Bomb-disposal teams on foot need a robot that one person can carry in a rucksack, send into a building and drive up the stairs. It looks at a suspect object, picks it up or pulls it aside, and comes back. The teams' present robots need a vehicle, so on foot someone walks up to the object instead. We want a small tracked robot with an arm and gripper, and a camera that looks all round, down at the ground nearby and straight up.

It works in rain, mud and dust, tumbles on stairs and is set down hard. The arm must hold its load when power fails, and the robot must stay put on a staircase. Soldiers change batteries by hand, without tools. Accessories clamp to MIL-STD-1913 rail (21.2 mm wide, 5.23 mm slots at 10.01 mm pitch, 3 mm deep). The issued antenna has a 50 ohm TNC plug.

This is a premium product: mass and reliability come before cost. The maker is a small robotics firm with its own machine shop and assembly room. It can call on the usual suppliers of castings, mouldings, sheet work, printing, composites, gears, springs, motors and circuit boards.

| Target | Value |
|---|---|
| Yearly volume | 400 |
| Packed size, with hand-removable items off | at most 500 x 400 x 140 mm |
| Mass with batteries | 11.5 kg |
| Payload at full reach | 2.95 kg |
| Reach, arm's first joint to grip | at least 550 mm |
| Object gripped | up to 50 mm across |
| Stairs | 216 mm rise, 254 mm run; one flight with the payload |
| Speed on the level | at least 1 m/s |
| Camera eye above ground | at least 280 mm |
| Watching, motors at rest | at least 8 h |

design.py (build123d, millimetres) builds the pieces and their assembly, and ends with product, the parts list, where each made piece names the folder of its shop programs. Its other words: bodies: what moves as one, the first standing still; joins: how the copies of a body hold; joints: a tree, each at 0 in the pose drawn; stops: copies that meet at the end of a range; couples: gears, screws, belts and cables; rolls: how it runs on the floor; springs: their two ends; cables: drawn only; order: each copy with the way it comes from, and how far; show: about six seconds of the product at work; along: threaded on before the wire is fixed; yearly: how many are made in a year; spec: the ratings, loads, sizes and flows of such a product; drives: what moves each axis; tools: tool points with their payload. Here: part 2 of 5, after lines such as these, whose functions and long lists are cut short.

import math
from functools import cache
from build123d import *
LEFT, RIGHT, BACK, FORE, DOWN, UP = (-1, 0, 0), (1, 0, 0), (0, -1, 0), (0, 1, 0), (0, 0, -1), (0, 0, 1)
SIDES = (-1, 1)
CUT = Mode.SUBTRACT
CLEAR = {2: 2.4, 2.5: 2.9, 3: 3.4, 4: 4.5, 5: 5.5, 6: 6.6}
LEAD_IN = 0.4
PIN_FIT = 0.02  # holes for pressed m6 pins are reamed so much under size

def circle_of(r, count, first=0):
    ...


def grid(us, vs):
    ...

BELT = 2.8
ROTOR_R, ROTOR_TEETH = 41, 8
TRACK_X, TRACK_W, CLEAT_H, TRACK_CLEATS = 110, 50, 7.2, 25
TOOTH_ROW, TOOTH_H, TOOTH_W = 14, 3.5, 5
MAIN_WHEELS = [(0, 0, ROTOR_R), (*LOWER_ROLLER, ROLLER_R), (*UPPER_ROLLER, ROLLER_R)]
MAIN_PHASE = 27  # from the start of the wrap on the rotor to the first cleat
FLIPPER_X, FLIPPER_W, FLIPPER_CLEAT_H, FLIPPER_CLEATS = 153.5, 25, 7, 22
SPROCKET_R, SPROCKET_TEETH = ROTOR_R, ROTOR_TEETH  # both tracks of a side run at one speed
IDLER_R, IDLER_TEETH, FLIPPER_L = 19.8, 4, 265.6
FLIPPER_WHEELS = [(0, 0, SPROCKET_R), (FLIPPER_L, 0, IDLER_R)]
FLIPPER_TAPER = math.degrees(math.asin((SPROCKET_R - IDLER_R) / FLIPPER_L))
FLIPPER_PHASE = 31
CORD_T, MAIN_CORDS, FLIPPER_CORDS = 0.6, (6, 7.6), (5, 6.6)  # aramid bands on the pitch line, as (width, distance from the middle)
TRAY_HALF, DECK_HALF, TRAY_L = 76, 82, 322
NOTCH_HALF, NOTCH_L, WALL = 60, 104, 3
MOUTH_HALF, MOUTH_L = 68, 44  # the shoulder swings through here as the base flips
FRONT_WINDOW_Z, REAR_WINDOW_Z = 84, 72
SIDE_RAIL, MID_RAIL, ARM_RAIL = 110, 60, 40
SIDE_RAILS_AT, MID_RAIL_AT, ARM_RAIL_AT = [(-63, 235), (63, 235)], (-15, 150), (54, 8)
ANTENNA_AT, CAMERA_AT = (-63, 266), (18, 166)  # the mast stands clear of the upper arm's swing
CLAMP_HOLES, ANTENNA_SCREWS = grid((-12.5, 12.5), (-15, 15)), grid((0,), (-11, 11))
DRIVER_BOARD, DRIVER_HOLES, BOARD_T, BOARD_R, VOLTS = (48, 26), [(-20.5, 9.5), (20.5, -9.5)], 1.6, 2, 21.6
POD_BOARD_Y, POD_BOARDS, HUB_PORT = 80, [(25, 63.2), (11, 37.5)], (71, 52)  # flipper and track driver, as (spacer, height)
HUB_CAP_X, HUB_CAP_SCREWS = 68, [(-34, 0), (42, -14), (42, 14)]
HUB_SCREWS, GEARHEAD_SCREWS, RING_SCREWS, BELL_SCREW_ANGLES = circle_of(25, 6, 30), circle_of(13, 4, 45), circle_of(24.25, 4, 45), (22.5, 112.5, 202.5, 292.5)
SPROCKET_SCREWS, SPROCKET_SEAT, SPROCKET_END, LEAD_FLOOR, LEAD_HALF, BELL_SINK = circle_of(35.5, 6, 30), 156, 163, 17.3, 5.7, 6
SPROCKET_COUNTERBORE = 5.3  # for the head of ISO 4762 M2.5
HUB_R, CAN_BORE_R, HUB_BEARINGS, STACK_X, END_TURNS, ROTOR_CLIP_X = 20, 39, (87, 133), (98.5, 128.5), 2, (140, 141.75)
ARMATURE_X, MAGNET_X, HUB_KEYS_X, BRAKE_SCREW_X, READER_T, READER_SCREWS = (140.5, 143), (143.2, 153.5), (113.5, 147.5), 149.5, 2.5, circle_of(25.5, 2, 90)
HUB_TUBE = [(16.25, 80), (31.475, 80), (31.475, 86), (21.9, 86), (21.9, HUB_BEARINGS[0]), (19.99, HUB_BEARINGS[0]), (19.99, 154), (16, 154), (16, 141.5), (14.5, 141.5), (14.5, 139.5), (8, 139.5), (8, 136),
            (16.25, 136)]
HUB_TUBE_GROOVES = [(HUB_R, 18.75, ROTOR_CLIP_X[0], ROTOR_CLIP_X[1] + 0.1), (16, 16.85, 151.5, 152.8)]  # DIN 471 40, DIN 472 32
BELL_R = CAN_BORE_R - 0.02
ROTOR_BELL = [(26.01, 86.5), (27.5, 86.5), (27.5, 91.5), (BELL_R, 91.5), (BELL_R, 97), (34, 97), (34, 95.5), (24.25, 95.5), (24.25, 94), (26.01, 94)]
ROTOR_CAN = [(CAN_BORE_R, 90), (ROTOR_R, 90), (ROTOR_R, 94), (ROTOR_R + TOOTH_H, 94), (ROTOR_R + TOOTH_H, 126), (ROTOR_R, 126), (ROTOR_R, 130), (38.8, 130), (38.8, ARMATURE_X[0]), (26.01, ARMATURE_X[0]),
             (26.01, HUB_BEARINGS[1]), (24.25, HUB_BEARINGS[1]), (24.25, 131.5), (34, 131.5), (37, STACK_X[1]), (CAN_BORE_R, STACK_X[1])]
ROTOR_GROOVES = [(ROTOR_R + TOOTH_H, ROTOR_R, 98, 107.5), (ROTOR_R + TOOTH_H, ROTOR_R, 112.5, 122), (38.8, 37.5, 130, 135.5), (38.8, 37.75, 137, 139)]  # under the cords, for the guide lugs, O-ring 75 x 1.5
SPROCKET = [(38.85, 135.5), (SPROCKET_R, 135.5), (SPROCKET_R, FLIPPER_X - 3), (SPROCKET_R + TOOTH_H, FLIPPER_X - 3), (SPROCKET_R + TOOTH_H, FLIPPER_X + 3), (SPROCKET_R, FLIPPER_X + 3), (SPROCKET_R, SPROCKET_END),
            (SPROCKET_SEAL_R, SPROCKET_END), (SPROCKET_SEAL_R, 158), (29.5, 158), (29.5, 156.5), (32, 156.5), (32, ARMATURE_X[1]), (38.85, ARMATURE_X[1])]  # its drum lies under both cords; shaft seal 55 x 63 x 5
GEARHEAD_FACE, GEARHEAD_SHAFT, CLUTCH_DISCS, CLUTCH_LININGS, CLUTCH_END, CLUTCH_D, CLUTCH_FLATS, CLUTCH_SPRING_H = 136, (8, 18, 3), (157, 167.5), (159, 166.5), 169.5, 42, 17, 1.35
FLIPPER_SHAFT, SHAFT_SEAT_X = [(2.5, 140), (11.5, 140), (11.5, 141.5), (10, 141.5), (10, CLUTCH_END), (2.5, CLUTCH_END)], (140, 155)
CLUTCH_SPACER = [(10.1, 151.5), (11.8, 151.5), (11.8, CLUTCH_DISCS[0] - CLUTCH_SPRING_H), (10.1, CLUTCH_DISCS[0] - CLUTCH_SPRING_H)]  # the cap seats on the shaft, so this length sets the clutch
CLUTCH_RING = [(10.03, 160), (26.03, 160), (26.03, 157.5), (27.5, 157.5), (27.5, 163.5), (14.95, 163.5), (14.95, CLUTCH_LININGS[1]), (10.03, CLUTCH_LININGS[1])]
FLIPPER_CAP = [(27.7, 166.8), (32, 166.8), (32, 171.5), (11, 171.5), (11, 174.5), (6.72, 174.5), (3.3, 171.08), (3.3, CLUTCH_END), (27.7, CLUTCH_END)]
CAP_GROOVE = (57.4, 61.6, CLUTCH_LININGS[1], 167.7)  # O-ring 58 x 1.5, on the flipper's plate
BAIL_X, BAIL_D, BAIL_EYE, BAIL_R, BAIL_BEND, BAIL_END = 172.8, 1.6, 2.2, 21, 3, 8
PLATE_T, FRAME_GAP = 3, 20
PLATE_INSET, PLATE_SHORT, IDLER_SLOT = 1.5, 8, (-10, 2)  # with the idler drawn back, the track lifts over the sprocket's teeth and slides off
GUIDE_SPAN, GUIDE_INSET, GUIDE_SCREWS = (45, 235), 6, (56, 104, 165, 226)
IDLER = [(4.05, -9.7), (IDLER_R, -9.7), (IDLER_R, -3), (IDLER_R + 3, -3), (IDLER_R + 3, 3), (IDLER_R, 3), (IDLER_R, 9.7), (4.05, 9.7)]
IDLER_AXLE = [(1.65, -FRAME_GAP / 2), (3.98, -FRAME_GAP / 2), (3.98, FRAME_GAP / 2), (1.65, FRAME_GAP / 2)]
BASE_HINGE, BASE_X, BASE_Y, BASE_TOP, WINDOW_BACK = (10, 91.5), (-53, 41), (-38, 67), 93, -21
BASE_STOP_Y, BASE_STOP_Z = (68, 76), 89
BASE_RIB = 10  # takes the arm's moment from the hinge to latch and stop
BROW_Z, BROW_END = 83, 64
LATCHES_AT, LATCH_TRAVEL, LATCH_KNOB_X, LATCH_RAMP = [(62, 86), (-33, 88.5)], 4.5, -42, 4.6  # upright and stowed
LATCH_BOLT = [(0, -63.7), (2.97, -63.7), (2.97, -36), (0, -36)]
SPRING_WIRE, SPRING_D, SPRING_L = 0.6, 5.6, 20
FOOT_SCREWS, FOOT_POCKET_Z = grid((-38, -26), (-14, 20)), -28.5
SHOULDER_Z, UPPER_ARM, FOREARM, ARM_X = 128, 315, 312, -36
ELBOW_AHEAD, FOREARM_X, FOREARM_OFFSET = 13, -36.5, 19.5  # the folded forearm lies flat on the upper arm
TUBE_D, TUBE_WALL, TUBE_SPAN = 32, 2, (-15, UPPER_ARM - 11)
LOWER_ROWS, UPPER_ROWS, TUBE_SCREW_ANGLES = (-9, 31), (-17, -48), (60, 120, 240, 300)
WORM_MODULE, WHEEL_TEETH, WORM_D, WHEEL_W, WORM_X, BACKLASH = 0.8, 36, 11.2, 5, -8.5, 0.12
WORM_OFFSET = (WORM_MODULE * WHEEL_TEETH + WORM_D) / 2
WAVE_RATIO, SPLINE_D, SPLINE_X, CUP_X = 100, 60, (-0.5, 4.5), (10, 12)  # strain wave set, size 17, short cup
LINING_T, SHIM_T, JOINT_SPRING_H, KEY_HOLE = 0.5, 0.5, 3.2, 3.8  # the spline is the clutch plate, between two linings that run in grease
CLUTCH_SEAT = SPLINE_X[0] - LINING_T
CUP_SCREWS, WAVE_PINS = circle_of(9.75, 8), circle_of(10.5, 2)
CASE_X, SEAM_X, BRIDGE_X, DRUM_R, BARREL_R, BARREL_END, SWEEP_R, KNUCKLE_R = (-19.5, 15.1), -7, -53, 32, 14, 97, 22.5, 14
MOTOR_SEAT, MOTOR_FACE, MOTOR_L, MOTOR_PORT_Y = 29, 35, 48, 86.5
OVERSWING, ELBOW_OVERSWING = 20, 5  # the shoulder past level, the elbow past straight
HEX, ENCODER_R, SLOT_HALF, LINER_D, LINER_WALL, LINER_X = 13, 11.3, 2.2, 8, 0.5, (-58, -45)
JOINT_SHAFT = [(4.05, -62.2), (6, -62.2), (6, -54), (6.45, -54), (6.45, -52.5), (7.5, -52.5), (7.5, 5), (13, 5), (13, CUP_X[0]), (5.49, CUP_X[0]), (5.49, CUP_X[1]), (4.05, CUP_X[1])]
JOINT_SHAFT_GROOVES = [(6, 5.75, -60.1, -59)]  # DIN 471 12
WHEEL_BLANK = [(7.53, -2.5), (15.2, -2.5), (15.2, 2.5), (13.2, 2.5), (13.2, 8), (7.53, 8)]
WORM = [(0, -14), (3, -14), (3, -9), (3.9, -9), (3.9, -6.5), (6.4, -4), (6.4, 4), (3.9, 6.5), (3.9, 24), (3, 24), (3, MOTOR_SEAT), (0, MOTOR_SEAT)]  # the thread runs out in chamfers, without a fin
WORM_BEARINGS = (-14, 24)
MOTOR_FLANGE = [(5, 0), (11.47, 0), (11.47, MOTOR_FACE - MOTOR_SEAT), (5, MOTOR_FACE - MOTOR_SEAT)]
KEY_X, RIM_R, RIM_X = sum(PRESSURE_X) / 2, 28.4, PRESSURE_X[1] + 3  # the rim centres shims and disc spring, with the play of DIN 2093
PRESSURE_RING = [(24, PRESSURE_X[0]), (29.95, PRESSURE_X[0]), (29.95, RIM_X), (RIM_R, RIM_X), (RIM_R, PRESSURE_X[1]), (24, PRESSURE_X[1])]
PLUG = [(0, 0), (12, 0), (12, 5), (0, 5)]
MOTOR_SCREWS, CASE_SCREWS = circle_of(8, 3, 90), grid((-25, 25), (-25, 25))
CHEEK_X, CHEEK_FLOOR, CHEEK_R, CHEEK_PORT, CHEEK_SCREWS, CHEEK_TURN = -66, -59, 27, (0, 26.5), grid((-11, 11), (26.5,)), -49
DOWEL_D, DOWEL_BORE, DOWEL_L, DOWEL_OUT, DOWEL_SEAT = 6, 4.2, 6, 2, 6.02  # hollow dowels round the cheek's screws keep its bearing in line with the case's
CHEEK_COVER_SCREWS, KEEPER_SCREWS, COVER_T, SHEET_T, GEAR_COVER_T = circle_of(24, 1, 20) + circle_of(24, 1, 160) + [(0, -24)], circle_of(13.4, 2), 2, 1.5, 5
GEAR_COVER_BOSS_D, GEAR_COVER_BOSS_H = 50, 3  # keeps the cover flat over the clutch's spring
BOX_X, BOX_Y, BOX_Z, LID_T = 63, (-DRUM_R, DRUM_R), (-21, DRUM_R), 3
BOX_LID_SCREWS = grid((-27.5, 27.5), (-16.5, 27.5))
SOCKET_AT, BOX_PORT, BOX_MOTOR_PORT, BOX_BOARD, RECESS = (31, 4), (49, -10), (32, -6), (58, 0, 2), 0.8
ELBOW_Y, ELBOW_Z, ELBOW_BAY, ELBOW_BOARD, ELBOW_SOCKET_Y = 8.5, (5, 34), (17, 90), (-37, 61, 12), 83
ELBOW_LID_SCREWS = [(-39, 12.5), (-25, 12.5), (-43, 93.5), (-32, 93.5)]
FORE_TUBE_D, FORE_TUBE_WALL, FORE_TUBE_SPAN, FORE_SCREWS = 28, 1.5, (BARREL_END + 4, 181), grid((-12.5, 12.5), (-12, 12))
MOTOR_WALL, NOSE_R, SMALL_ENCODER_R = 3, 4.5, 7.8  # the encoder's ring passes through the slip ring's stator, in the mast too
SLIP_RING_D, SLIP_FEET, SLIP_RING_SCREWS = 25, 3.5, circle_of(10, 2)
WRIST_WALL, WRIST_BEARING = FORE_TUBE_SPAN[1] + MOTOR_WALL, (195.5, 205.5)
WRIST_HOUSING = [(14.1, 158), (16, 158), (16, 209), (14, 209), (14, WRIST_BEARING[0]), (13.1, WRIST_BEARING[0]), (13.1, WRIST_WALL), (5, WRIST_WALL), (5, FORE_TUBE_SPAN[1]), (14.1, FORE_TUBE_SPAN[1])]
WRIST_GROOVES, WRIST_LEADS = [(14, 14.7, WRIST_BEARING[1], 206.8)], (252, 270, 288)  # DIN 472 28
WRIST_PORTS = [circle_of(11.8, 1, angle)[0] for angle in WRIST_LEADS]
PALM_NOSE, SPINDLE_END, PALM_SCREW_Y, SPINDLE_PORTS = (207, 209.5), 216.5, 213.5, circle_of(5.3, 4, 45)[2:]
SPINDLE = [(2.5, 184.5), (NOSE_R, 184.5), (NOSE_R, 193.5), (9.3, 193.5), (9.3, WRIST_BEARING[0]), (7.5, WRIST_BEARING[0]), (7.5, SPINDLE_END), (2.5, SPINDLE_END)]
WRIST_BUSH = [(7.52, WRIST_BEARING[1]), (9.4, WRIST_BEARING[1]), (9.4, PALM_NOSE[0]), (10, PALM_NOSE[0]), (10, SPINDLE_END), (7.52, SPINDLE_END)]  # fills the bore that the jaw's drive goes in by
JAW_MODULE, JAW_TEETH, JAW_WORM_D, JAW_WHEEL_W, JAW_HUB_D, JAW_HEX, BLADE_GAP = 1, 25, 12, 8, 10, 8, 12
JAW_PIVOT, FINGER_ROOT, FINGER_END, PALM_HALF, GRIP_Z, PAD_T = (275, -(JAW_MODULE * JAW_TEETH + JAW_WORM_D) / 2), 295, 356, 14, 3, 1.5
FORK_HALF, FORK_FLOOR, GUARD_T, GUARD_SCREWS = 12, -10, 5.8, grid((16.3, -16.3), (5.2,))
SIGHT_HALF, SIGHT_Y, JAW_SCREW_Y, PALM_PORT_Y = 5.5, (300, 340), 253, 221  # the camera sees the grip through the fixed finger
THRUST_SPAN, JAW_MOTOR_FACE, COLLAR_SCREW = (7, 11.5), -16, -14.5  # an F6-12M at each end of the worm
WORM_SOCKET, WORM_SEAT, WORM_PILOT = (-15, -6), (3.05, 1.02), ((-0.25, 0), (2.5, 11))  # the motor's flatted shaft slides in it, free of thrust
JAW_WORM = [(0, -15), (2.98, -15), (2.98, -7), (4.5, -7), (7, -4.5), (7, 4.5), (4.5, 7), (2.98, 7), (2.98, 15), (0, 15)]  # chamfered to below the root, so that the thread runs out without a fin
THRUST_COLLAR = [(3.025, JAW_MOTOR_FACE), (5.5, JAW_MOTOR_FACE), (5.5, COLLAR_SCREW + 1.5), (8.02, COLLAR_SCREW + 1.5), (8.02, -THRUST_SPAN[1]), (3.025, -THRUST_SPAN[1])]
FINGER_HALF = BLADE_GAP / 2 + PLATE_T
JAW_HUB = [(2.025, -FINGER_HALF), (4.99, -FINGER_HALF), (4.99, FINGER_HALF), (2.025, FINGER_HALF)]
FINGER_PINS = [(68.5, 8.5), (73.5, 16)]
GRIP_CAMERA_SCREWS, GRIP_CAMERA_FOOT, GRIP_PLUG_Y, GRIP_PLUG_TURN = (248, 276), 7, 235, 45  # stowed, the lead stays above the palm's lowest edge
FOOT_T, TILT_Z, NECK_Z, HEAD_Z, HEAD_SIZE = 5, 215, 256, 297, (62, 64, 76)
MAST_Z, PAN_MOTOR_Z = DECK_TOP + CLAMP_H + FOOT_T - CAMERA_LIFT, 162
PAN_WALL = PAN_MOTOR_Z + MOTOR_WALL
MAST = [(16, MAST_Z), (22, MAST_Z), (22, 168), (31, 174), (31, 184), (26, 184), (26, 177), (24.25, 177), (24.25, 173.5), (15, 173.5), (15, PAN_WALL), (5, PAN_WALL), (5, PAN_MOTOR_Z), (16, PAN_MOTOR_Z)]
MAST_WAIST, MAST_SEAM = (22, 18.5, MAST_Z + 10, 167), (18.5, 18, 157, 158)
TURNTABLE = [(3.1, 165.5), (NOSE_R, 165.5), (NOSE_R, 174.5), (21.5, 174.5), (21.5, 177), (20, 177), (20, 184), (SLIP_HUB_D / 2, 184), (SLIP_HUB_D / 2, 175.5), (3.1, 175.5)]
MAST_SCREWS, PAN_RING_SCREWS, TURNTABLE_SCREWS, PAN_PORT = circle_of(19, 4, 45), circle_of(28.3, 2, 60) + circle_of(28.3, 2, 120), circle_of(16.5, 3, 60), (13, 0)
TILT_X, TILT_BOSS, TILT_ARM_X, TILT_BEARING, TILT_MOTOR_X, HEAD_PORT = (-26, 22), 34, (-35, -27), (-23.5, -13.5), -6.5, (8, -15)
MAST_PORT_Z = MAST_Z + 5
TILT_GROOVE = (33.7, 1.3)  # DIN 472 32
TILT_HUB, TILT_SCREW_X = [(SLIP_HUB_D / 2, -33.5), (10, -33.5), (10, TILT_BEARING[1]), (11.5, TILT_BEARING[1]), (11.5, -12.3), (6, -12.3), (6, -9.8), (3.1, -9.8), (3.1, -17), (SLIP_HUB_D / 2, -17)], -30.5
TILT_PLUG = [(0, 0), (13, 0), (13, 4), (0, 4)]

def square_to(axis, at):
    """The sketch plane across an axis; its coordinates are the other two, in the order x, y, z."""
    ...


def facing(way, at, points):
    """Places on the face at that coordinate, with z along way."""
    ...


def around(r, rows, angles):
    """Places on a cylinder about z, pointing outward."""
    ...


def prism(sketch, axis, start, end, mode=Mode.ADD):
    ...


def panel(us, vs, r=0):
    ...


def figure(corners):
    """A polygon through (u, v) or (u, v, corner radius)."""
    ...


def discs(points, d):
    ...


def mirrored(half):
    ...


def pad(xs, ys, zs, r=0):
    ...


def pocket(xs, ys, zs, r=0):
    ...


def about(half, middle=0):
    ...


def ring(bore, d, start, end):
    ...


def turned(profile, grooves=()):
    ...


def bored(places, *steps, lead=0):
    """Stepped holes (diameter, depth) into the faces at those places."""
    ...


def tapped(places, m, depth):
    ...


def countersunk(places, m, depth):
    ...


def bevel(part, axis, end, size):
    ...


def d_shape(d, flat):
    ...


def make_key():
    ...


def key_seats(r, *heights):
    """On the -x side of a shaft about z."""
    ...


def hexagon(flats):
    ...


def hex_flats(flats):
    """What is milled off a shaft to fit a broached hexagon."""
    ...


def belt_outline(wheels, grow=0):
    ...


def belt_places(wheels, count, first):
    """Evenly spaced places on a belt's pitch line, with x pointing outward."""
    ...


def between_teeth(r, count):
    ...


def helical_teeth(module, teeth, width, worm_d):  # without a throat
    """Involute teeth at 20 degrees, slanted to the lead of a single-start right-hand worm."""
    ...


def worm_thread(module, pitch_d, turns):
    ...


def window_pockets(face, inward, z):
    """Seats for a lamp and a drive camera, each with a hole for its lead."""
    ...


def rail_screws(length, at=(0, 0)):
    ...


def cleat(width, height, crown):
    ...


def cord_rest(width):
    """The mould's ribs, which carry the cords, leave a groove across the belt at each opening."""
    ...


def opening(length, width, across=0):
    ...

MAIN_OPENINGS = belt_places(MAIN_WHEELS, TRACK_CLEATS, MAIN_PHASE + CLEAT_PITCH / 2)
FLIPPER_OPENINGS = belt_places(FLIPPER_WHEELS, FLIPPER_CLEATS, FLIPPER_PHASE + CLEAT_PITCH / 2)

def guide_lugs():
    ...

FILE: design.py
def cord(wheels, width):
    with BuildPart() as band:
        with BuildSketch():
            add(belt_outline(wheels, (BELT + CORD_T) / 2))
            add(belt_outline(wheels, (BELT - CORD_T) / 2), mode=CUT)
        extrude(amount=width / 2, both=True)
    return band.part


def cords(wheels, width, lane):
    return [Pos(Z=z) * cord(wheels, width) for z in about(lane)]


@cache
def make_main_cord():
    return cord(MAIN_WHEELS, MAIN_CORDS[0])


@cache
def make_flipper_cord():
    return cord(FLIPPER_WHEELS, FLIPPER_CORDS[0])


@cache
def make_main_track():
    cleats = belt_places(MAIN_WHEELS, TRACK_CLEATS, MAIN_PHASE)
    with BuildPart() as track:
        with BuildSketch():
            add(belt_outline(MAIN_WHEELS, BELT))
            add(belt_outline(MAIN_WHEELS), mode=CUT)
        extrude(amount=TRACK_W / 2, both=True)
        add([place * form for form in (cleat(TRACK_W, CLEAT_H, 2), guide_lugs()) for place in cleats])
        add([place * hole for hole in (opening(9, 7), opening(12, 5.5, -TOOTH_ROW), opening(12, 5.5, TOOTH_ROW), cord_rest(TRACK_W)) for place in MAIN_OPENINGS], mode=CUT)
        add(cords(MAIN_WHEELS, *MAIN_CORDS), mode=CUT)
    return track.part


@cache
def make_flipper_track():
    bar = cleat(FLIPPER_W - 4, FLIPPER_CLEAT_H, 0)
    with BuildPart() as track:
        with BuildSketch():
            add(belt_outline(FLIPPER_WHEELS, BELT))
            add(belt_outline(FLIPPER_WHEELS), mode=CUT)
        extrude(amount=FLIPPER_W / 2, both=True)
        add([place * bar for place in belt_places(FLIPPER_WHEELS, FLIPPER_CLEATS, FLIPPER_PHASE)])
        add([place * hole for hole in (opening(10, 7), cord_rest(FLIPPER_W)) for place in FLIPPER_OPENINGS], mode=CUT)
        add(cords(FLIPPER_WHEELS, *FLIPPER_CORDS), mode=CUT)
    return track.part


# ---------------------------------------------------------------- hubs and flippers

@cache
def make_hub_cap():
    with BuildPart() as cap:
        outline = [(*HUB_CAP_SCREWS[0], 5), (-14, 0, 18.5), (HUB_PORT[0] - 4.5, -3.5, 15), (HUB_PORT[0] - 4.5, 3.5, 15), (-14, 0, 18.5)]  # the finger passes its rear end as the arm is stowed
        prism(belt_outline(outline), "z", HUB_CAP_X, TRAY_HALF)
        prism(belt_outline([(-14, 0, 16), (0, 0, 16.7), (22, 0, 16), (0, 0, 16.7)]), "z", HUB_CAP_X + 2, TRAY_HALF, CUT)
        pocket((0, HUB_PORT[0] + 8.3), about(10.5), (HUB_CAP_X + 2, TRAY_HALF), 8)
        prism(discs([(HUB_PORT[0] - 8.5, 0)], 32), "z", HUB_CAP_X + 2, TRAY_HALF, CUT)
        with BuildSketch(Plane.XY.offset(HUB_CAP_X)):
            with GridLocations(6, 0, 9, 1):
                Rectangle(3.2, 40)
        extrude(amount=0.8, mode=CUT)
        countersunk(facing(DOWN, HUB_CAP_X, HUB_CAP_SCREWS), 3, TRAY_HALF - HUB_CAP_X)
    return cap.part


@cache
def make_hub_tube():
    with BuildPart() as tube:
        turned(HUB_TUBE, HUB_TUBE_GROOVES)
        bored(facing(DOWN, 80, HUB_SCREWS), (4, 6))
        bored(facing(UP, 141.5, GEARHEAD_SCREWS), (5.9, 3.5), (CLEAR[3], 5.5))  # 32 mm gearhead, four M3 on 26
        pocket((LEAD_FLOOR, 25.5), about(LEAD_HALF + 1.6), (79, 89.5), 1.6)  # the leads leave inside the seal
        prism(panel(about(LEAD_HALF), (84, 151.3), 3.1), "x", LEAD_FLOOR, 21, CUT)  # they pass under the bearings, and draw out with stator and brake
        add([seat * make_key() for seat in key_seats(HUB_R, *HUB_KEYS_X)], mode=CUT)
    return tube.part


def bell_screws(r=ROTOR_R):
    return around(r, (94,), BELL_SCREW_ANGLES)


@cache
def make_rotor_bell():
    with BuildPart() as bell:
        turned(ROTOR_BELL)
        tapped(bell_screws(BELL_R), 2.5, 4.9)
    return bell.part


@cache
def make_rotor_can():
    with BuildPart() as can:
        turned(ROTOR_CAN, ROTOR_GROOVES)
        prism(between_teeth(ROTOR_R, ROTOR_TEETH), "z", 93, 127, CUT)
        bored(bell_screws(), (CLEAR[2.5], 3.5), lead=(BELL_SINK - CLEAR[2.5]) / 2)
        tapped(facing(UP, ARMATURE_X[0], SPROCKET_SCREWS), 2.5, 5.2)
        bored(facing(UP, ARMATURE_X[0], circle_of(31.5, 12, 15)), (7, 11))  # air passes between motor and brake
    return can.part


@cache
def make_flipper_sprocket():
    with BuildPart() as sprocket:
        turned(SPROCKET)
        prism(between_teeth(SPROCKET_R, SPROCKET_TEETH), "z", *about(3.5, FLIPPER_X), CUT)
        bored(facing(UP, SPROCKET_END, SPROCKET_SCREWS), (SPROCKET_COUNTERBORE, SPROCKET_END - SPROCKET_SEAT), (CLEAR[2.5], SPROCKET_END - ARMATURE_X[1]))
    return sprocket.part


@cache
def make_flipper_shaft():
    with BuildPart() as shaft:
        turned(FLIPPER_SHAFT)
        prism(d_shape(*GEARHEAD_SHAFT[::2]), "z", *SHAFT_SEAT_X, CUT)
        bored(facing(UP, CLUTCH_END, [(0, 0)]), (6, 12.5))
        for s in SIDES:
            pocket((s * CLUTCH_FLATS / 2, s * 11), about(8), (CLUTCH_DISCS[0] - 0.5, CLUTCH_END))
    return shaft.part


@cache
def make_clutch_spacer():
    with BuildPart() as spacer:
        turned(CLUTCH_SPACER)
    return spacer.part


@cache
def make_clutch_disc():
    with BuildSketch() as eye:
        Circle(10.15)
        Rectangle(CLUTCH_FLATS + 0.25, 30, mode=Mode.INTERSECT)
    with BuildPart() as disc:
        prism(discs([(0, 0)], CLUTCH_D), "z", 0, 2)
        prism(eye.sketch, "z", 0, 2, CUT)
    return disc.part


@cache
def make_clutch_ring():
    with BuildPart() as hub:
        turned(CLUTCH_RING)
        bored(facing(UP, FLIPPER_X + FRAME_GAP / 2, RING_SCREWS), (3, 4))
    return hub.part


@cache
def make_flipper_cap():
    with BuildPart() as cap:
        turned(FLIPPER_CAP)
        add(ring(*CAP_GROOVE), mode=CUT)
        bored(facing(FORE, 11, [(0, BAIL_X)]) + facing(BACK, -11, [(0, BAIL_X)]), (BAIL_EYE, 11 - BAIL_END + 0.2))
    return cap.part


@cache
def make_bail():
    corner = BAIL_R - BAIL_BEND
    with BuildPart() as bail:
        with BuildLine():
            Line((0, BAIL_END), (0, corner))
            RadiusArc((0, corner), (BAIL_BEND, BAIL_R), BAIL_BEND)
            ThreePointArc((BAIL_BEND, BAIL_R), (BAIL_BEND + BAIL_R, 0), (BAIL_BEND, -BAIL_R))
            RadiusArc((BAIL_BEND, -BAIL_R), (0, -corner), BAIL_BEND)
            Line((0, -corner), (0, -BAIL_END))
        with BuildSketch(square_to("y", BAIL_END)):
            Circle(BAIL_D / 2)
        sweep()
    return bail.part


# A guide lies under each straight run of the flipper track
GUIDES = [Rot(X=turn) * Rot(Z=-FLIPPER_TAPER) * Pos(Y=SPROCKET_R - GUIDE_INSET) for turn in (0, 180)]
FRAME_SCREWS = [tuple((guide * Pos(x)).position)[:2] for guide in GUIDES for x in GUIDE_SCREWS]


def flipper_outline():
    tip = (FLIPPER_L - PLATE_SHORT, 0, IDLER_R + PLATE_SHORT * math.sin(math.radians(FLIPPER_TAPER)))
    with BuildSketch() as outline:
        add(belt_outline([FLIPPER_WHEELS[0], tip], -PLATE_INSET))
        add(figure([(118, -19, 4), (228, -11, 9), (228, 11, 9), (118, 19, 4)]), mode=CUT)
        add(discs([(46, 0)], 20), mode=CUT)
        add(discs([(63, 0), (105, 0)], 6), mode=CUT)
        with Locations((84, -14), (84, 14)):
            SlotOverall(32, 13, mode=CUT)
        with Locations(*grid((FLIPPER_L - 13,), about(10))):
            RectangleRounded(22, 8, 3, mode=CUT)
        with Locations((FLIPPER_L + sum(IDLER_SLOT) / 2, 0)):
            SlotCenterToCenter(IDLER_SLOT[1] - IDLER_SLOT[0], CLEAR[4], mode=CUT)
        add(discs(FRAME_SCREWS, CLEAR[3]), mode=CUT)
    return outline.sketch


@cache
def make_outer_flipper_plate():
    with BuildPart() as plate:
        prism(flipper_outline(), "z", 0, PLATE_T)
        bored(facing(UP, PLATE_T, [(0, 0)]), (30, PLATE_T))
        bored(facing(UP, PLATE_T, RING_SCREWS), (CLEAR[3], PLATE_T))
    return plate.part


@cache
def make_inner_flipper_plate():
    with BuildPart() as plate:
        prism(flipper_outline(), "z", 0, PLATE_T)
        pocket((-50, 32), about(50), (0, PLATE_T))
        bored(facing(UP, PLATE_T, [(0, 0)]), (2 * (SPROCKET_R + TOOTH_H + 1), PLATE_T))
    return plate.part


@cache
def make_flipper_guide():
    with BuildPart() as guide:
        prism(panel(GUIDE_SPAN, (-4, GUIDE_INSET - 0.2), 3), "z", *about(FRAME_GAP / 2))
        for near, far in zip(GUIDE_SCREWS, GUIDE_SCREWS[1:]):
            pocket((near + 4, far - 4), (-12, GUIDE_INSET - 3.8), about(FRAME_GAP / 2), 5.1)
        bored(facing(UP, FRAME_GAP / 2, grid(GUIDE_SCREWS, (0,))), (3, FRAME_GAP))
    return guide.part


@cache
def make_tip_idler():
    with BuildPart() as idler:
        turned(IDLER)
        prism(between_teeth(IDLER_R, IDLER_TEETH), "z", -4, 4, CUT)
        bored(facing(UP, FRAME_GAP / 2, circle_of(11.5, IDLER_TEETH)), (10, FRAME_GAP))
    return idler.part


@cache
def make_tip_axle():
    with BuildPart() as axle:
        turned(IDLER_AXLE)
        bored(facing(UP, FRAME_GAP / 2, [(0, 0)]), (4, FRAME_GAP))
    return axle.part


# ---------------------------------------------------------------- arm

@cache
def make_arm_base():
    (hinge_y, hinge_z), (left, right), (rear, front) = BASE_HINGE, BASE_X, BASE_Y
    reach, flank = MOUTH_HALF - 0.3, NOTCH_HALF - 0.3
    with BuildPart() as base:
        plan = [(-flank, rear, 2), (right, rear, 4), (right, hinge_y - 6, 4.2), (reach, hinge_y - 6, 1), (reach, hinge_y + 6, 1), (14, hinge_y + 6, 6), (1, 27, 3), (-13, 27, 4.2), (-13, front, 3), (-flank, front, 1),
                (-flank, front - 10, 1), (left, front - 10, 4.2), (left, hinge_y + 6, 4.2), (-reach, hinge_y + 6, 1), (-reach, hinge_y - 6, 1), (left, hinge_y - 6, 4.2), (left, rear + 10, 4.2), (-flank, rear + 10, 1)]
        prism(figure(plan), "z", 81.5, BASE_TOP)
        prism(figure([(left, WINDOW_BACK), (left, rear + 4), (left + 4, rear), (right - 4, rear), (right, rear + 4), (right, WINDOW_BACK)]), "z", 60, 81.5)
        bevel(base, Axis.Z, 0, 1.5)
        brow = [(left + 5, BASE_TOP), (left + 5, BROW_END), (left + 7.5, BROW_END), (left + 7.5, BROW_Z, 4.2), (-8, BROW_Z, 3.2), (0.5, BROW_Z - 7, 1), (9, BROW_Z, 3.2), (right - 8.5, BROW_Z, 4.2),
                (right - 8.5, BROW_END), (right - 5, BROW_END), (right - 5, BASE_TOP)]  # it frames both windows
        prism(figure(brow), "y", rear - 2, rear)
        prism(figure([(-flank, front - 2), (-flank, BASE_STOP_Y[1] + 3, 2), (-50, BASE_STOP_Y[1] + 3, 2), (-50, front, 4.2), (-45, front), (-45, front - 2)]), "z", BASE_STOP_Z, BASE_TOP)
        hollow = [(right - 3, WINDOW_BACK, 4.2), (right - 3, hinge_y - 4, 4.2), (12, hinge_y - 4, 6), (-3, 23, 4.2), (-20, 23, 4.2), (-20, 14, 4),
                  (-49, 14, 4.2), (-49, -8, 4.2), (-20.5, -8, 4), (-20.5, WINDOW_BACK, 4.2)]
        for outline in (figure(hollow), panel((left + BASE_RIB, -16), (26, 56), 4.2)):
            prism(outline, "z", 81.5, BASE_TOP - WALL, CUT)
        window_pockets(rear, 1, REAR_WINDOW_Z)
        bored(facing(DOWN, 81.5, FOOT_SCREWS), (8, 3.5), (CLEAR[4], 12))
        for s in SIDES:
            pad(sorted((s * 54, s * reach)), about(6, hinge_y), (BASE_TOP, hinge_z + 4.3), 1)
            bored(facing((s, 0, 0), s * reach, [BASE_HINGE]), (6.05, 9.5), (5.8, 11), lead=LEAD_IN)
        bored(facing(LEFT, -flank, LATCHES_AT), (6.1, flank + LATCH_BOLT[-1][1] + SPRING_L))
        for (y, z), way in zip(LATCHES_AT, (1, -1)):
            prism(panel((LATCH_KNOB_X - 1.5, LATCH_KNOB_X + LATCH_TRAVEL + 1.5), about(1.7, z), 1.3), "y", *sorted((y + 1.5 * way, y + 7 * way)), CUT)
    return base.part


@cache
def make_latch_bolt():
    tip = LATCH_BOLT[0][1]
    with BuildPart() as bolt:
        turned(LATCH_BOLT)
        prism(figure([(2.6, tip), (-3, tip + LATCH_RAMP), (-3, tip)]), "x", -4, 4, CUT)  # the chassis pushes it back as the base swings home
        bored(facing(RIGHT, 3, [(0, LATCH_KNOB_X)]), (3, 6))
    return bolt.part


@cache
def make_latch_spring():
    with BuildPart() as spring:
        add(ring(SPRING_D - 2 * SPRING_WIRE, SPRING_D, 0, SPRING_L))
    return spring.part


def key_screws(up):
    """They keep the clutch's pressure ring from turning, and let it follow the linings' wear."""
    return [Plane.YZ.location * place for place in around(DRUM_R, (KEY_X,), (0, 180) if up < 0 else (90, 270))]


def flange_screw(up):
    return facing((0, 0, up), up * (WORM_OFFSET + BARREL_R), [(WORM_X, (MOTOR_SEAT + MOTOR_FACE) / 2)])


def on_cheek(points, up):
    """The shoulder's cheek points down, the elbow's ahead and up."""
    return [tuple((Rot(Z=CHEEK_TURN if up > 0 else 180) * Pos(p)).position)[:2] for p in points]


def gear_case_bores(up):
    """Seats for circular spline, shaft, worm and motor, alike in shoulder and elbow."""
    bored(facing(RIGHT, CASE_X[1], [(0, 0)]), (SPLINE_D, CASE_X[1] - CLUTCH_SEAT), (32, CASE_X[1] + 11.5), lead=LEAD_IN)
    with BuildSketch() as grease_room:  # away from the worm's bearings
        SlotArc(Edge.make_circle(19, start_angle=170, end_angle=370), 9, rotation=90 - 90 * up)
    prism(grease_room.sketch, "x", CASE_X[0] + 2.5, CLUTCH_SEAT, CUT)
    bored(facing(RIGHT, -11.5, [(0, 0)]), (24, 5), (21, 8), lead=LEAD_IN)
    bored(facing(FORE, BARREL_END, [(WORM_X, up * WORM_OFFSET)]), (24, 6.5), (23, BARREL_END - MOTOR_SEAT), (13, BARREL_END - WORM_BEARINGS[0]), (10.5, BARREL_END - WORM_BEARINGS[0] + 1))
    bored(flange_screw(up), (CLEAR[3], 3))
    bored(key_screws(up), (KEY_HOLE, 3))
    cheek_screws = facing(LEFT, BRIDGE_X, on_cheek(CHEEK_SCREWS, up))
    tapped(cheek_screws, 4, 9.2)
    bored(cheek_screws, (DOWEL_SEAT, DOWEL_OUT + 0.3))


def box_section(low):
    return figure(mirrored([(DRUM_R, low, 3), (DRUM_R, DRUM_R - 2.5), (DRUM_R - 2.5, DRUM_R)]))


def socket_recess():
    prism(figure([(-11, -14, 5), (-3, -22, 5), (34.5, -22, 5), (42.5, -14, 5), (42.5, 16, 5), (34.5, 24, 5), (-3, 24, 5), (-11, 16, 5)]), "z", DRUM_R - RECESS, DRUM_R, CUT)


LOW_CASE_SCREWS, HIGH_CASE_SCREWS = CASE_SCREWS[::2], CASE_SCREWS[1::2]


@cache
def make_shoulder_housing():
    foot = BASE_TOP - SHOULDER_Z
    with BuildPart() as housing:
        prism(box_section(-DRUM_R), "x", *CASE_X)
        pad((BRIDGE_X, WORM_X + 6), (-20, 26), (foot, -20))
        prism(figure([(-20, foot + 1.05), (DRUM_R, foot + 1.05), (DRUM_R, -11), (10, -11), (10, -20), (-20, -20)]), "x", WORM_X - BARREL_R, CASE_X[1])
        prism(discs([(WORM_X, -WORM_OFFSET)], 2 * BARREL_R), "y", 26, BARREL_END)
        prism(discs([(0, 0)], 2 * SWEEP_R), "x", BRIDGE_X, CASE_X[0], CUT)
        prism(Rot(Z=OVERSWING) * panel((-2 * DRUM_R, 0), about(TUBE_D / 2 + 0.5)), "x", BRIDGE_X, CASE_X[0], CUT)
        gear_case_bores(-1)
        socket_recess()
        tapped(facing(DOWN, foot, FOOT_SCREWS), 4, 9.2)
        pocket((-41, -5), (-9.5, 15.5), (foot, FOOT_POCKET_Z), 4.2)
        bored(facing(LEFT, CASE_X[0], HIGH_CASE_SCREWS), (8, CASE_X[1] - CASE_X[0] - 6), (CLEAR[3], 35))
        tapped(facing(RIGHT, CASE_X[1], LOW_CASE_SCREWS), 3, 7)
        bored(facing(RIGHT, WORM_X + BARREL_R, [(MOTOR_PORT_Y, -WORM_OFFSET)]), (7, 5))
    return housing.part


def box_opening():
    (rear, front), (low, high) = [(a + WALL, b - WALL) for a, b in (BOX_Y, BOX_Z)]
    r, boss = 5.2, 6.5
    return figure([(rear + boss, low, r), (front - boss, low, r), (front - boss, low + boss), (front, low + boss, r), (front, high - boss, r), (front - boss, high - boss),
                   (front - boss, high, r), (rear + boss, high, r), (rear + boss, high - boss), (rear, high - boss, r), (rear, low + boss, r), (rear + boss, low + boss)])


@cache
def make_shoulder_box():
    floor = CASE_X[1] + 6
    with BuildPart() as box:
        prism(box_section(-DRUM_R), "x", CASE_X[1], floor)
        prism(box_section(BOX_Z[0]), "x", floor, BOX_X)
        prism(box_opening(), "x", floor, BOX_X, CUT)
        socket_recess()
        bored(facing(LEFT, CASE_X[1], [(0, 0)]), (14, 6), lead=1)
        tapped(facing(LEFT, CASE_X[1], HIGH_CASE_SCREWS), 3, 7)
        bored(facing(LEFT, CASE_X[1], LOW_CASE_SCREWS), (CLEAR[3], 6))
        tapped(facing(RIGHT, BOX_X, BOX_LID_SCREWS), 3, 6.5)
        bored(facing(UP, BOX_Z[1], [SOCKET_AT]), (16.2, WALL))
        bored(facing(UP, BOX_Z[1], rail_screws(ARM_RAIL, ARM_RAIL_AT)), (3, 6))
        bored(facing(DOWN, BOX_Z[0], [BOX_PORT]), (8, WALL))
        bored(facing(FORE, BOX_Y[1], [BOX_MOTOR_PORT]), (7, WALL + 2))
    return box.part


@cache
def make_shoulder_lid():
    x, y, z = BOX_BOARD
    posts = [(y + dy, z - dz) for dy, dz in DRIVER_HOLES]
    with BuildPart() as lid:
        prism(box_section(BOX_Z[0]), "x", BOX_X, BOX_X + LID_T)
        bevel(lid, Axis.X, -1, 0.8)
        prism(discs(posts, 6), "x", x, BOX_X)
        tapped(facing(LEFT, x, posts), 2.5, 5.2)
        countersunk(facing(RIGHT, BOX_X + LID_T, BOX_LID_SCREWS), 3, LID_T)
    return lid.part


def drum_outline(r, *more):
    """The drum with the bosses of its cover screws, blended for the cutter."""
    with BuildSketch() as outline:
        Circle(r)
        add([discs(CASE_SCREWS, 9), *more])
        offset(amount=4.2)
        offset(amount=-4.2)
    return outline.sketch


ELBOW_POSTS = facing(UP, ELBOW_BOARD[2], [(ELBOW_BOARD[0] - dx, ELBOW_BOARD[1] + dy) for dy, dx in DRIVER_HOLES])

@cache
def make_elbow_housing():
    x, y, z = ELBOW_BOARD
    (low, top), side = ELBOW_Z, panel((ELBOW_Y, BARREL_END), ELBOW_Z)
    with BuildPart() as housing:
        prism(side, "x", BRIDGE_X, CASE_X[0])
        prism(discs([(0, 0)], 2 * KNUCKLE_R + 2), "x", BRIDGE_X, CASE_X[0], CUT)
        prism(drum_outline(DRUM_R - 0.7, side), "x", CASE_X[0], SEAM_X)
        prism(drum_outline(DRUM_R, side), "x", SEAM_X, WORM_X + BARREL_R)
        prism(drum_outline(DRUM_R), "x", WORM_X + BARREL_R, CASE_X[1])
        prism(discs([(ELBOW_SOCKET_Y, WORM_OFFSET)], 23), "x", WORM_X + BARREL_R, CASE_X[1] + 2)
        gear_case_bores(1)
        pocket(about(14, x), ELBOW_BAY, (z + 1, top), 4.2)
        pocket(about(14, x), (y - 25.5, ELBOW_BAY[1]), (z, top), 4.2)
        well = [(-14, -17.5, 4.2), (-6, -17.5, 1), (-6, -25.5, 4.2), (14, -25.5, 4.2), (14, 17.5, 4.2), (6, 17.5, 1), (6, ELBOW_BAY[1] - y, 4.2), (-14, ELBOW_BAY[1] - y, 4.2)]
        prism(figure([(x + u, y + v, r) for u, v, r in well]), "z", low + 2, z, CUT)
        tapped(ELBOW_POSTS, 2.5, 5.1)
        tapped(facing(UP, top, ELBOW_LID_SCREWS), 2, 4.2)
        bored(facing(FORE, BARREL_END, [(FOREARM_X, FOREARM_OFFSET)]), (16, BARREL_END - ELBOW_BAY[1]), lead=LEAD_IN)
        tapped(facing(FORE, BARREL_END, [(FOREARM_X + u, FOREARM_OFFSET + v) for u, v in FORE_SCREWS]), 3, 5)
        bored(facing(LEFT, BRIDGE_X, on_cheek([CHEEK_PORT], 1)), (8, 7))
        bored(facing(RIGHT, CASE_X[1] + 2, [(ELBOW_SOCKET_Y, WORM_OFFSET)]), (16, 10.5), (15, 12.5))
        bored(facing(RIGHT, WORM_X + BARREL_R, [(MOTOR_PORT_Y, WORM_OFFSET)]), (7, 33))
        tapped(facing(RIGHT, CASE_X[1], CASE_SCREWS), 3, 8.3)
    return housing.part


@cache
def make_elbow_lid():
    with BuildPart() as lid:
        pad((BRIDGE_X, -20), (ELBOW_Y, BARREL_END), (0, SHEET_T), 3)
        countersunk(facing(UP, SHEET_T, ELBOW_LID_SCREWS), 2, SHEET_T)
    return lid.part


@cache
def make_gear_cover():
    with BuildPart() as cover:
        prism(drum_outline(DRUM_R), "z", 0, GEAR_COVER_T)
        bevel(cover, Axis.Z, -1, 1)
        prism(discs([(0, 0)], GEAR_COVER_BOSS_D), "z", GEAR_COVER_T, GEAR_COVER_T + GEAR_COVER_BOSS_H)
        bevel(cover, Axis.Z, -1, 1)
        countersunk(facing(UP, GEAR_COVER_T, CASE_SCREWS), 3, GEAR_COVER_T)
    return cover.part


def cheek_outline(r=CHEEK_R, ear=5.5):
    return belt_outline([(0, 0, r), *[(*at, ear) for at in CHEEK_SCREWS[::-1]]])


@cache
def make_joint_cheek():
    with BuildPart() as cheek:
        prism(cheek_outline(), "z", CHEEK_X, BRIDGE_X)
        prism(cheek_outline(21.5, 4.2), "z", CHEEK_X, CHEEK_FLOOR, CUT)
        bored(facing(DOWN, CHEEK_FLOOR, [(0, 0)]), (21, 5), (18, 6), lead=LEAD_IN)
        for holes, d in (([CHEEK_PORT], 8), (CHEEK_SCREWS, CLEAR[4]), (KEEPER_SCREWS, 4)):
            bored(facing(DOWN, CHEEK_FLOOR, holes), (d, 6))
        bored(facing(UP, BRIDGE_X, CHEEK_SCREWS), (DOWEL_D - PIN_FIT, DOWEL_L - DOWEL_OUT), lead=LEAD_IN)
        tapped(facing(DOWN, CHEEK_X, CHEEK_COVER_SCREWS), 2, 5.2)
    return cheek.part


@cache
def make_cheek_cover():
    with BuildPart() as cover:
        prism(cheek_outline(), "z", 0, SHEET_T)
        countersunk(facing(DOWN, 0, CHEEK_COVER_SCREWS), 2, SHEET_T)
    return cover.part


@cache
def make_joint_shaft():
    with BuildPart() as shaft:
        turned(JOINT_SHAFT, JOINT_SHAFT_GROOVES)
        prism(hex_flats(HEX), "z", -52.5, -20, CUT)
        prism(panel(about(SLOT_HALF), (-66, ARM_X + 5), 2.1), "y", 2, 8, CUT)  # open at its end, so that the shaft slides in over the arm's lead
        bored(facing(UP, CUP_X[0], CUP_SCREWS), (4, 5))
    return shaft.part


@cache
def make_shaft_liner():  # the leads twist freely in it
    with BuildPart() as liner:
        add(ring(LINER_D - 2 * LINER_WALL, LINER_D, *LINER_X))
    return liner.part


@cache
def make_slot_seal():
    """Silicone fills the shaft's slot over the liner, from inside the link to under the cheek's bearing."""
    with BuildPart() as seal:
        turned(JOINT_SHAFT)
        prism(panel(about(SLOT_HALF), LINER_X), "y", 2, HEX / 2, Mode.INTERSECT)
    return seal.part


@cache
def make_worm_wheel():
    (bore, start), (hub, end) = WHEEL_BLANK[0], WHEEL_BLANK[-2]
    with BuildPart() as wheel:
        add(helical_teeth(WORM_MODULE, WHEEL_TEETH, WHEEL_W, WORM_D))
        prism(discs([(0, 0)], 2 * hub), "z", WHEEL_W / 2, end)
        bored(facing(UP, end, [(0, 0)]), (2 * bore, end - start))
        bored(facing(UP, end, WAVE_PINS), (3 - PIN_FIT, end - start))
    return wheel.part


@cache
def make_worm():
    with BuildPart() as worm:
        turned(WORM)
        worm_thread(WORM_MODULE, WORM_D, 3)
        pocket(about(5), about(1.05), (MOTOR_SEAT - 4, MOTOR_SEAT))  # takes the motor's tang
    return worm.part


@cache
def make_motor_flange():
    (_, _), (r, _), (_, thick), _ = MOTOR_FLANGE
    with BuildPart() as flange:
        turned(MOTOR_FLANGE)
        countersunk(facing(UP, thick, MOTOR_SCREWS), 2, thick)
        bored(facing(BACK, -r, [(0, thick / 2)]), (3, 7))
    return flange.part


@cache
def make_pressure_ring():
    with BuildPart() as presser:
        turned(PRESSURE_RING)
        bored(around(SPLINE_D / 2, (KEY_X,), (0, 180)), (3, 7))
    return presser.part


@cache
def make_screw_plug():
    with BuildPart() as plug:
        turned(PLUG)
        bored(facing(DOWN, 0, circle_of(8, 2)), (3.2, 2.5))
    return plug.part


def tube_screws(rows, r=TUBE_D / 2):
    return around(r, rows, TUBE_SCREW_ANGLES)


PLUG_R = TUBE_D / 2 - TUBE_WALL - 0.2  # glue gap
LOWER_FITTING = [(0, TUBE_SPAN[0]), (PLUG_R, TUBE_SPAN[0]), (PLUG_R, 38), (9.5, 38), (9.5, 14), (5, 14), (5, 3), (0, 3)]


@cache
def make_lower_fitting():
    with BuildPart() as fitting:
        turned(LOWER_FITTING)
        prism(hexagon(HEX), "x", *about(TUBE_D / 2), CUT)
        tapped(tube_screws(LOWER_ROWS[:1], PLUG_R), 3, 7)
        bored(tube_screws(LOWER_ROWS[1:], PLUG_R), (3, 8))
        bored(facing(DOWN, TUBE_SPAN[0], [(0, 0)]), (6, 10))
    return fitting.part


@cache
def make_upper_fitting():
    """About the tube's axis, with the elbow's ahead of it."""
    shoulder, end, axis = TUBE_SPAN[1] - UPPER_ARM, -54, [(ELBOW_AHEAD, 0)]
    with BuildSketch() as side:
        add(discs(axis, 2 * KNUCKLE_R))
        add(figure([(ELBOW_AHEAD, shoulder), (ELBOW_AHEAD, 5), (-TUBE_D / 2, 5, 6), (-TUBE_D / 2, shoulder)]))
        add(panel(about(TUBE_D), (end, shoulder)), mode=CUT)
        fillet(side.vertices().sort_by_distance((0, 5, 0))[0], 6.2)
    with BuildPart() as fitting:
        prism(side.sketch, "x", *about(TUBE_D / 2))
        prism(discs([(0, 0)], 2 * PLUG_R), "z", end, shoulder)
        bevel(fitting, Axis.Z, 0, 0.8)
        prism(Pos(ELBOW_AHEAD) * Rot(Z=30) * hexagon(HEX), "x", *about(TUBE_D / 2), CUT)
        bored(facing(DOWN, end, [(0, 0)]), (19, 44))
        bored(facing(DOWN, end, [(0, -2.5)]), (13, 56.5))
        bored(tube_screws(UPPER_ROWS, PLUG_R), (3, 8))
        bored(facing(FORE, ELBOW_AHEAD + KNUCKLE_R, [(0, 0)]), (6, 8), (5, 26))  # set screw, and behind the shaft the lead's way
    return fitting.part


@cache
def make_upper_arm_tube():
    with BuildPart() as tube:
        add(ring(TUBE_D - 2 * TUBE_WALL, TUBE_D, *TUBE_SPAN))
        prism(discs([(0, 0)], 16), "x", *about(TUBE_D), CUT)
        bored(tube_screws([*LOWER_ROWS, *(UPPER_ARM + z for z in UPPER_ROWS)]), (CLEAR[3], 3))
    return tube.part


@cache
def make_forearm_fitting():  # the wrist motor comes out through it
    start = FORE_TUBE_SPAN[0]
    with BuildPart() as fitting:
        pad(about(16), about(15.8), (BARREL_END, start), 2.5)
        prism(discs([(0, 0)], FORE_TUBE_D - 2 * FORE_TUBE_WALL - 0.2), "z", start, start + 20)
        bevel(fitting, Axis.Z, -1, LEAD_IN)
        bored(facing(DOWN, BARREL_END, [(0, 0)]), (22.5, 24))
        prism(panel(about(5), (start + 10, start + 30), 2.1), "y", -14, -9, CUT)  # the leads pass the motor's brake here
        bored(facing(DOWN, BARREL_END, FORE_SCREWS), (CLEAR[3], 4))
    return fitting.part


@cache
def make_forearm_tube():
    with BuildPart() as tube:
        add(ring(FORE_TUBE_D - 2 * FORE_TUBE_WALL, FORE_TUBE_D, *FORE_TUBE_SPAN))
    return tube.part


# ---------------------------------------------------------------- wrist and gripper

@cache
def make_wrist_housing():
    with BuildPart() as housing:
        turned(WRIST_HOUSING, WRIST_GROOVES)
        countersunk(facing(UP, WRIST_WALL, MOTOR_SCREWS), 2, MOTOR_WALL)
        bored(facing(UP, WRIST_WALL, SLIP_RING_SCREWS), (2, MOTOR_WALL))
        bored(facing(UP, WRIST_WALL, WRIST_PORTS), (2.4, MOTOR_WALL))
    return housing.part


def hub_screws(r, at):
    """Three screws from the side hold a part on its plain spigot."""
    return around(r, (at,), (0, 180, 270))


@cache
def make_wrist_spindle():
    with BuildPart() as spindle:
        turned(SPINDLE)
        prism(d_shape(6, 2.5), "z", 184, SPINDLE_END, CUT)
        bored(facing(UP, SPINDLE_END, SPINDLE_PORTS), (2.4, 23.2))
        bored(hub_screws(7.5, PALM_SCREW_Y), (3, 5.5))
    return spindle.part


@cache
def make_wrist_bush():
    with BuildPart() as bush:
        turned(WRIST_BUSH)
        bored(hub_screws(10, PALM_SCREW_Y), (CLEAR[3], 4))
    return bush.part


ALONG_HAND = Plane((0, 0, 0), x_dir=LEFT, z_dir=FORE).location


@cache
def make_palm():
    (y, z), half, (nose, rear) = JAW_PIVOT, PALM_HALF, PALM_NOSE
    with BuildPart() as palm:
        side = [(rear, -half), (y - 20, -half, 8), (y - 4, z - 5.5, 6), (y + 4, z - 5.5, 6), (FINGER_ROOT, FORK_FLOOR), (FINGER_ROOT, GRIP_Z + PAD_T, 4.2), (FINGER_END, GRIP_Z + PAD_T), (FINGER_END, half, 9), (rear, half)]
        prism(figure(side), "x", -half, half)
        prism(figure(mirrored([(FORK_HALF, -30), (FORK_HALF, -half), (half, -half), (half, half, 8)])), "y", 200, FINGER_END, Mode.INTERSECT)
        prism(discs([(0, 0)], 23.5), "y", nose, rear)
        bored(facing(BACK, nose, [(0, 0)]), (20.03, 10.5), (19, 17.5), (16.1, y - THRUST_SPAN[1] - nose), (14.6, y + THRUST_SPAN[1] - nose), lead=LEAD_IN)
        bored(facing(BACK, y + THRUST_SPAN[1], [(0, 0)]), (6.05, 5))
        pocket(about(FINGER_HALF + 0.3), (y - 20, FINGER_ROOT + 4), (z - 9, FORK_FLOOR), 3.1)
        pocket(about(JAW_WHEEL_W / 2 + 0.3), about(13.5, y), (FORK_FLOOR, -4), 3.1)
        pocket(about(SIGHT_HALF), SIGHT_Y, (GRIP_Z, half), 5.1)
        bored(facing(RIGHT, half, [JAW_PIVOT]), (4 - PIN_FIT, 2 * half))
        bored(facing(RIGHT, half, [(JAW_SCREW_Y, 0)]), (4, 7))
        bored(facing(RIGHT, half, [(y + COLLAR_SCREW, 0)]), (3, 2 * half))
        countersunk([ALONG_HAND * place for place in hub_screws(half, PALM_SCREW_Y)], 3, 5)
        bored(facing(UP, half, [(0, PALM_PORT_Y)]), (5.5, 6))
        bored(facing(UP, half, grid((0,), GRIP_CAMERA_SCREWS)), (3, 7.5))
    return palm.part


@cache
def make_finger_pad():
    with BuildPart() as grip:
        pad(about(PALM_HALF - 1), (FINGER_ROOT + 5, FINGER_END - 1), (0, PAD_T), 2)
        pocket(about(SIGHT_HALF), (FINGER_ROOT - 6, SIGHT_Y[1]), (0, PAD_T), 5.1)
    return grip.part


@cache
def make_finger_liner():  # lies between the blades and stands proud of them
    with BuildPart() as liner:
        with BuildSketch():
            with BuildLine():
                ThreePointArc((21, -1), (38, -3.5), (61, 10.5))
                Line((61, 10.5), (65, 4))
                ThreePointArc((65, 4), (39, -10.5), (19, -7.5))
                Line((19, -7.5), (21, -1))
            make_face()
        extrude(amount=BLADE_GAP / 2, both=True)
    return liner.part


@cache
def make_jaw_worm():
    with BuildPart() as worm:
        turned(JAW_WORM)
        worm_thread(JAW_MODULE, JAW_WORM_D, 3)
        bored(facing(DOWN, WORM_SOCKET[0], WORM_PILOT[:1]), WORM_PILOT[1])
        prism(d_shape(*WORM_SEAT), "z", *WORM_SOCKET, CUT)
    return worm.part


@cache
def make_thrust_collar():  # two set screws stand behind its flange
    with BuildPart() as collar:
        turned(THRUST_COLLAR)
    return collar.part


@cache
def make_jaw_hub():
    with BuildPart() as hub:
        turned(JAW_HUB)
        for s in SIDES:
            prism(hex_flats(JAW_HEX), "z", *sorted((s * BLADE_GAP / 2, s * FINGER_HALF)), CUT)
        add([seat * make_key() for seat in key_seats(JAW_HUB_D / 2, 0)], mode=CUT)
    return hub.part


@cache
def make_jaw_guard():
    """Two of these close round the wheel, packed with grease, and are bedded on the palm."""
    wall = GUARD_T - JAW_WHEEL_W / 2 - 0.2
    with BuildPart() as guard:
        prism(belt_outline([wheel for at in GUARD_SCREWS for wheel in ((0, 0, 15.8), (*at, 3.4))]), "z", 0, GUARD_T)
        pocket(about(25), (FORK_FLOOR - JAW_PIVOT[1], 20), (0, GUARD_T))
        bored(facing(DOWN, 0, [(0, 0)]), (28.6, GUARD_T - wall), (JAW_HUB_D + 0.2, GUARD_T))
        countersunk(facing(UP, GUARD_T, GUARD_SCREWS[:1]), 2, GUARD_T)
        bored(facing(UP, GUARD_T, GUARD_SCREWS[1:]), (2, GUARD_T))
    return guard.part


@cache
def make_finger_blade():
    with BuildPart() as blade:
        with BuildSketch():
            with BuildLine():
                ThreePointArc((5, 5.7), (-7.6, 0), (-3, -7))
                ThreePointArc((-3, -7), (40, -13.5), (78, 14.5))
                Polyline((78, 14.5), (78, 20.5), (68, 20.5))
                ThreePointArc((68, 20.5), (38, -5), (5, 5.7))  # closes round a 60 mm bar
            make_face()
            add(Rot(Z=90) * hexagon(JAW_HEX), mode=CUT)
            add(discs(FINGER_PINS, 2 - PIN_FIT), mode=CUT)
        extrude(amount=PLATE_T / 2, both=True)
    return blade.part


@cache
def make_finger_hook():
    with BuildPart() as hook:
        prism(figure([(62.5, 10.5, 1), (66, 5, 1), (71, 3.5, 4.2), (72, -16.5, 1.5), (77, -13.5, 6), (81, 5.5, 20), (81, 21.3, 1), (66, 21.3, 1)]), "z", *about(BLADE_GAP / 2))
        bored(facing(UP, BLADE_GAP / 2, FINGER_PINS), (2 - PIN_FIT, BLADE_GAP))
    return hook.part


# ---------------------------------------------------------------- camera

CAMERA_CLAMP_HOLES = [(x + MID_RAIL_AT[0] - CAMERA_AT[0], y) for x, y in CLAMP_HOLES]


@cache
def make_camera_foot():
    (near, _), (_, reach) = min(CAMERA_CLAMP_HOLES), max(CAMERA_CLAMP_HOLES)
    with BuildPart() as foot:
        prism(belt_outline([(0, 0, 24), (near, reach, 4), (near, -reach, 4)]), "z", 0, FOOT_T)
        countersunk(facing(DOWN, 0, MAST_SCREWS), 3, FOOT_T)
        bored(facing(UP, FOOT_T, CAMERA_CLAMP_HOLES), (CLEAR[3], FOOT_T))
    return foot.part


@cache
def make_camera_mast():
    with BuildPart() as mast:
        turned(MAST, [MAST_WAIST, MAST_SEAM])
        tapped(facing(DOWN, MAST_Z, MAST_SCREWS), 3, 7.5)
        tapped(facing(UP, 184, PAN_RING_SCREWS), 2, 5)
        countersunk([Rot(Z=90) * at for at in facing(UP, PAN_WALL, MOTOR_SCREWS)], 2, MOTOR_WALL)
        bored([Rot(Z=90) * at for at in facing(UP, PAN_WALL, SLIP_RING_SCREWS)], (2, MOTOR_WALL))
        bored(facing(UP, PAN_WALL, [PAN_PORT]), (3.6, MOTOR_WALL))
        bored(facing(BACK, -22, [(0, MAST_PORT_Z)]), (7, 7))
    return mast.part


@cache
def make_turntable():
    with BuildPart() as table:
        turned(TURNTABLE)
        countersunk(facing(DOWN, 174.5, TURNTABLE_SCREWS), 3, 9.5)
        bored(facing(DOWN, 174.5, circle_of(PAN_PORT[0], 3)), (8, 9.5))
    return table.part


@cache
def make_pan_ring():
    with BuildPart() as retainer:
        add(ring(48.5, 63, 0, COVER_T))
        countersunk(facing(UP, COVER_T, PAN_RING_SCREWS), 2, COVER_T)
    return retainer.part


BOSS_SCREWS = [Pos(Z=TILT_Z) * Plane.YZ.location * at for at in around(15, (25.5,), (0, 120, 240))]


@cache
def make_tilt_housing():
    axis = [(0, TILT_Z)]
    with BuildPart() as housing:
        with BuildSketch(Plane.YZ.offset(TILT_X[0])):
            add(discs(axis, 38))
            add(panel(about(19), (187, TILT_Z)))
        extrude(amount=TILT_X[1] - TILT_X[0])
        prism(discs(axis, 30), "x", TILT_X[1], TILT_BOSS)
        bevel(housing, Axis.X, -1, 0.8)
        prism(discs([(0, 0)], 43.5) & panel(about(22), about(19)), "z", 184, 187)  # stands on the pan bearing's inner ring
        bored(facing(LEFT, TILT_X[0], axis), (32, TILT_BEARING[1] - TILT_X[0]), (28, TILT_MOTOR_X - 2.5 - TILT_X[0]), (10, TILT_MOTOR_X - TILT_X[0]), lead=LEAD_IN)
        prism(discs(axis, TILT_GROOVE[0]), "x", TILT_BEARING[0] - TILT_GROOVE[1], TILT_BEARING[0], CUT)
        bored(facing(RIGHT, TILT_BOSS, axis), (26, 5.7), (25, TILT_BOSS - TILT_MOTOR_X))
        bored(BOSS_SCREWS, (2.5, 3))
        countersunk(facing(LEFT, TILT_MOTOR_X - 2.5, [(y, TILT_Z - z) for y, z in MOTOR_SCREWS]), 2, 2.5)
        bored(facing(LEFT, TILT_MOTOR_X - 2.5, [(0, TILT_Z + 11.75)]), (2.4, 2.5))
        bored(facing(DOWN, 184, [(-1.5, 0)]), (19, 13))
        tapped(facing(DOWN, 184, TURNTABLE_SCREWS), 3, 8)
        bored(facing(DOWN, 184, [PAN_PORT]), (8, 22))
        bored(facing(FORE, 19, [(PAN_PORT[0], 196)]), (5.5, 17))
    return housing.part


@cache
def make_tilt_plug():
    with BuildPart() as plug:
        turned(TILT_PLUG)
        bored(facing(DOWN, 0, circle_of(8, 2)), (3.2, 2))
    return plug.part


@cache
def make_tilt_hub():
    with BuildPart() as hub:
        turned(TILT_HUB)
        bored(hub_screws(10, TILT_SCREW_X), (3, 5))
    return hub.part
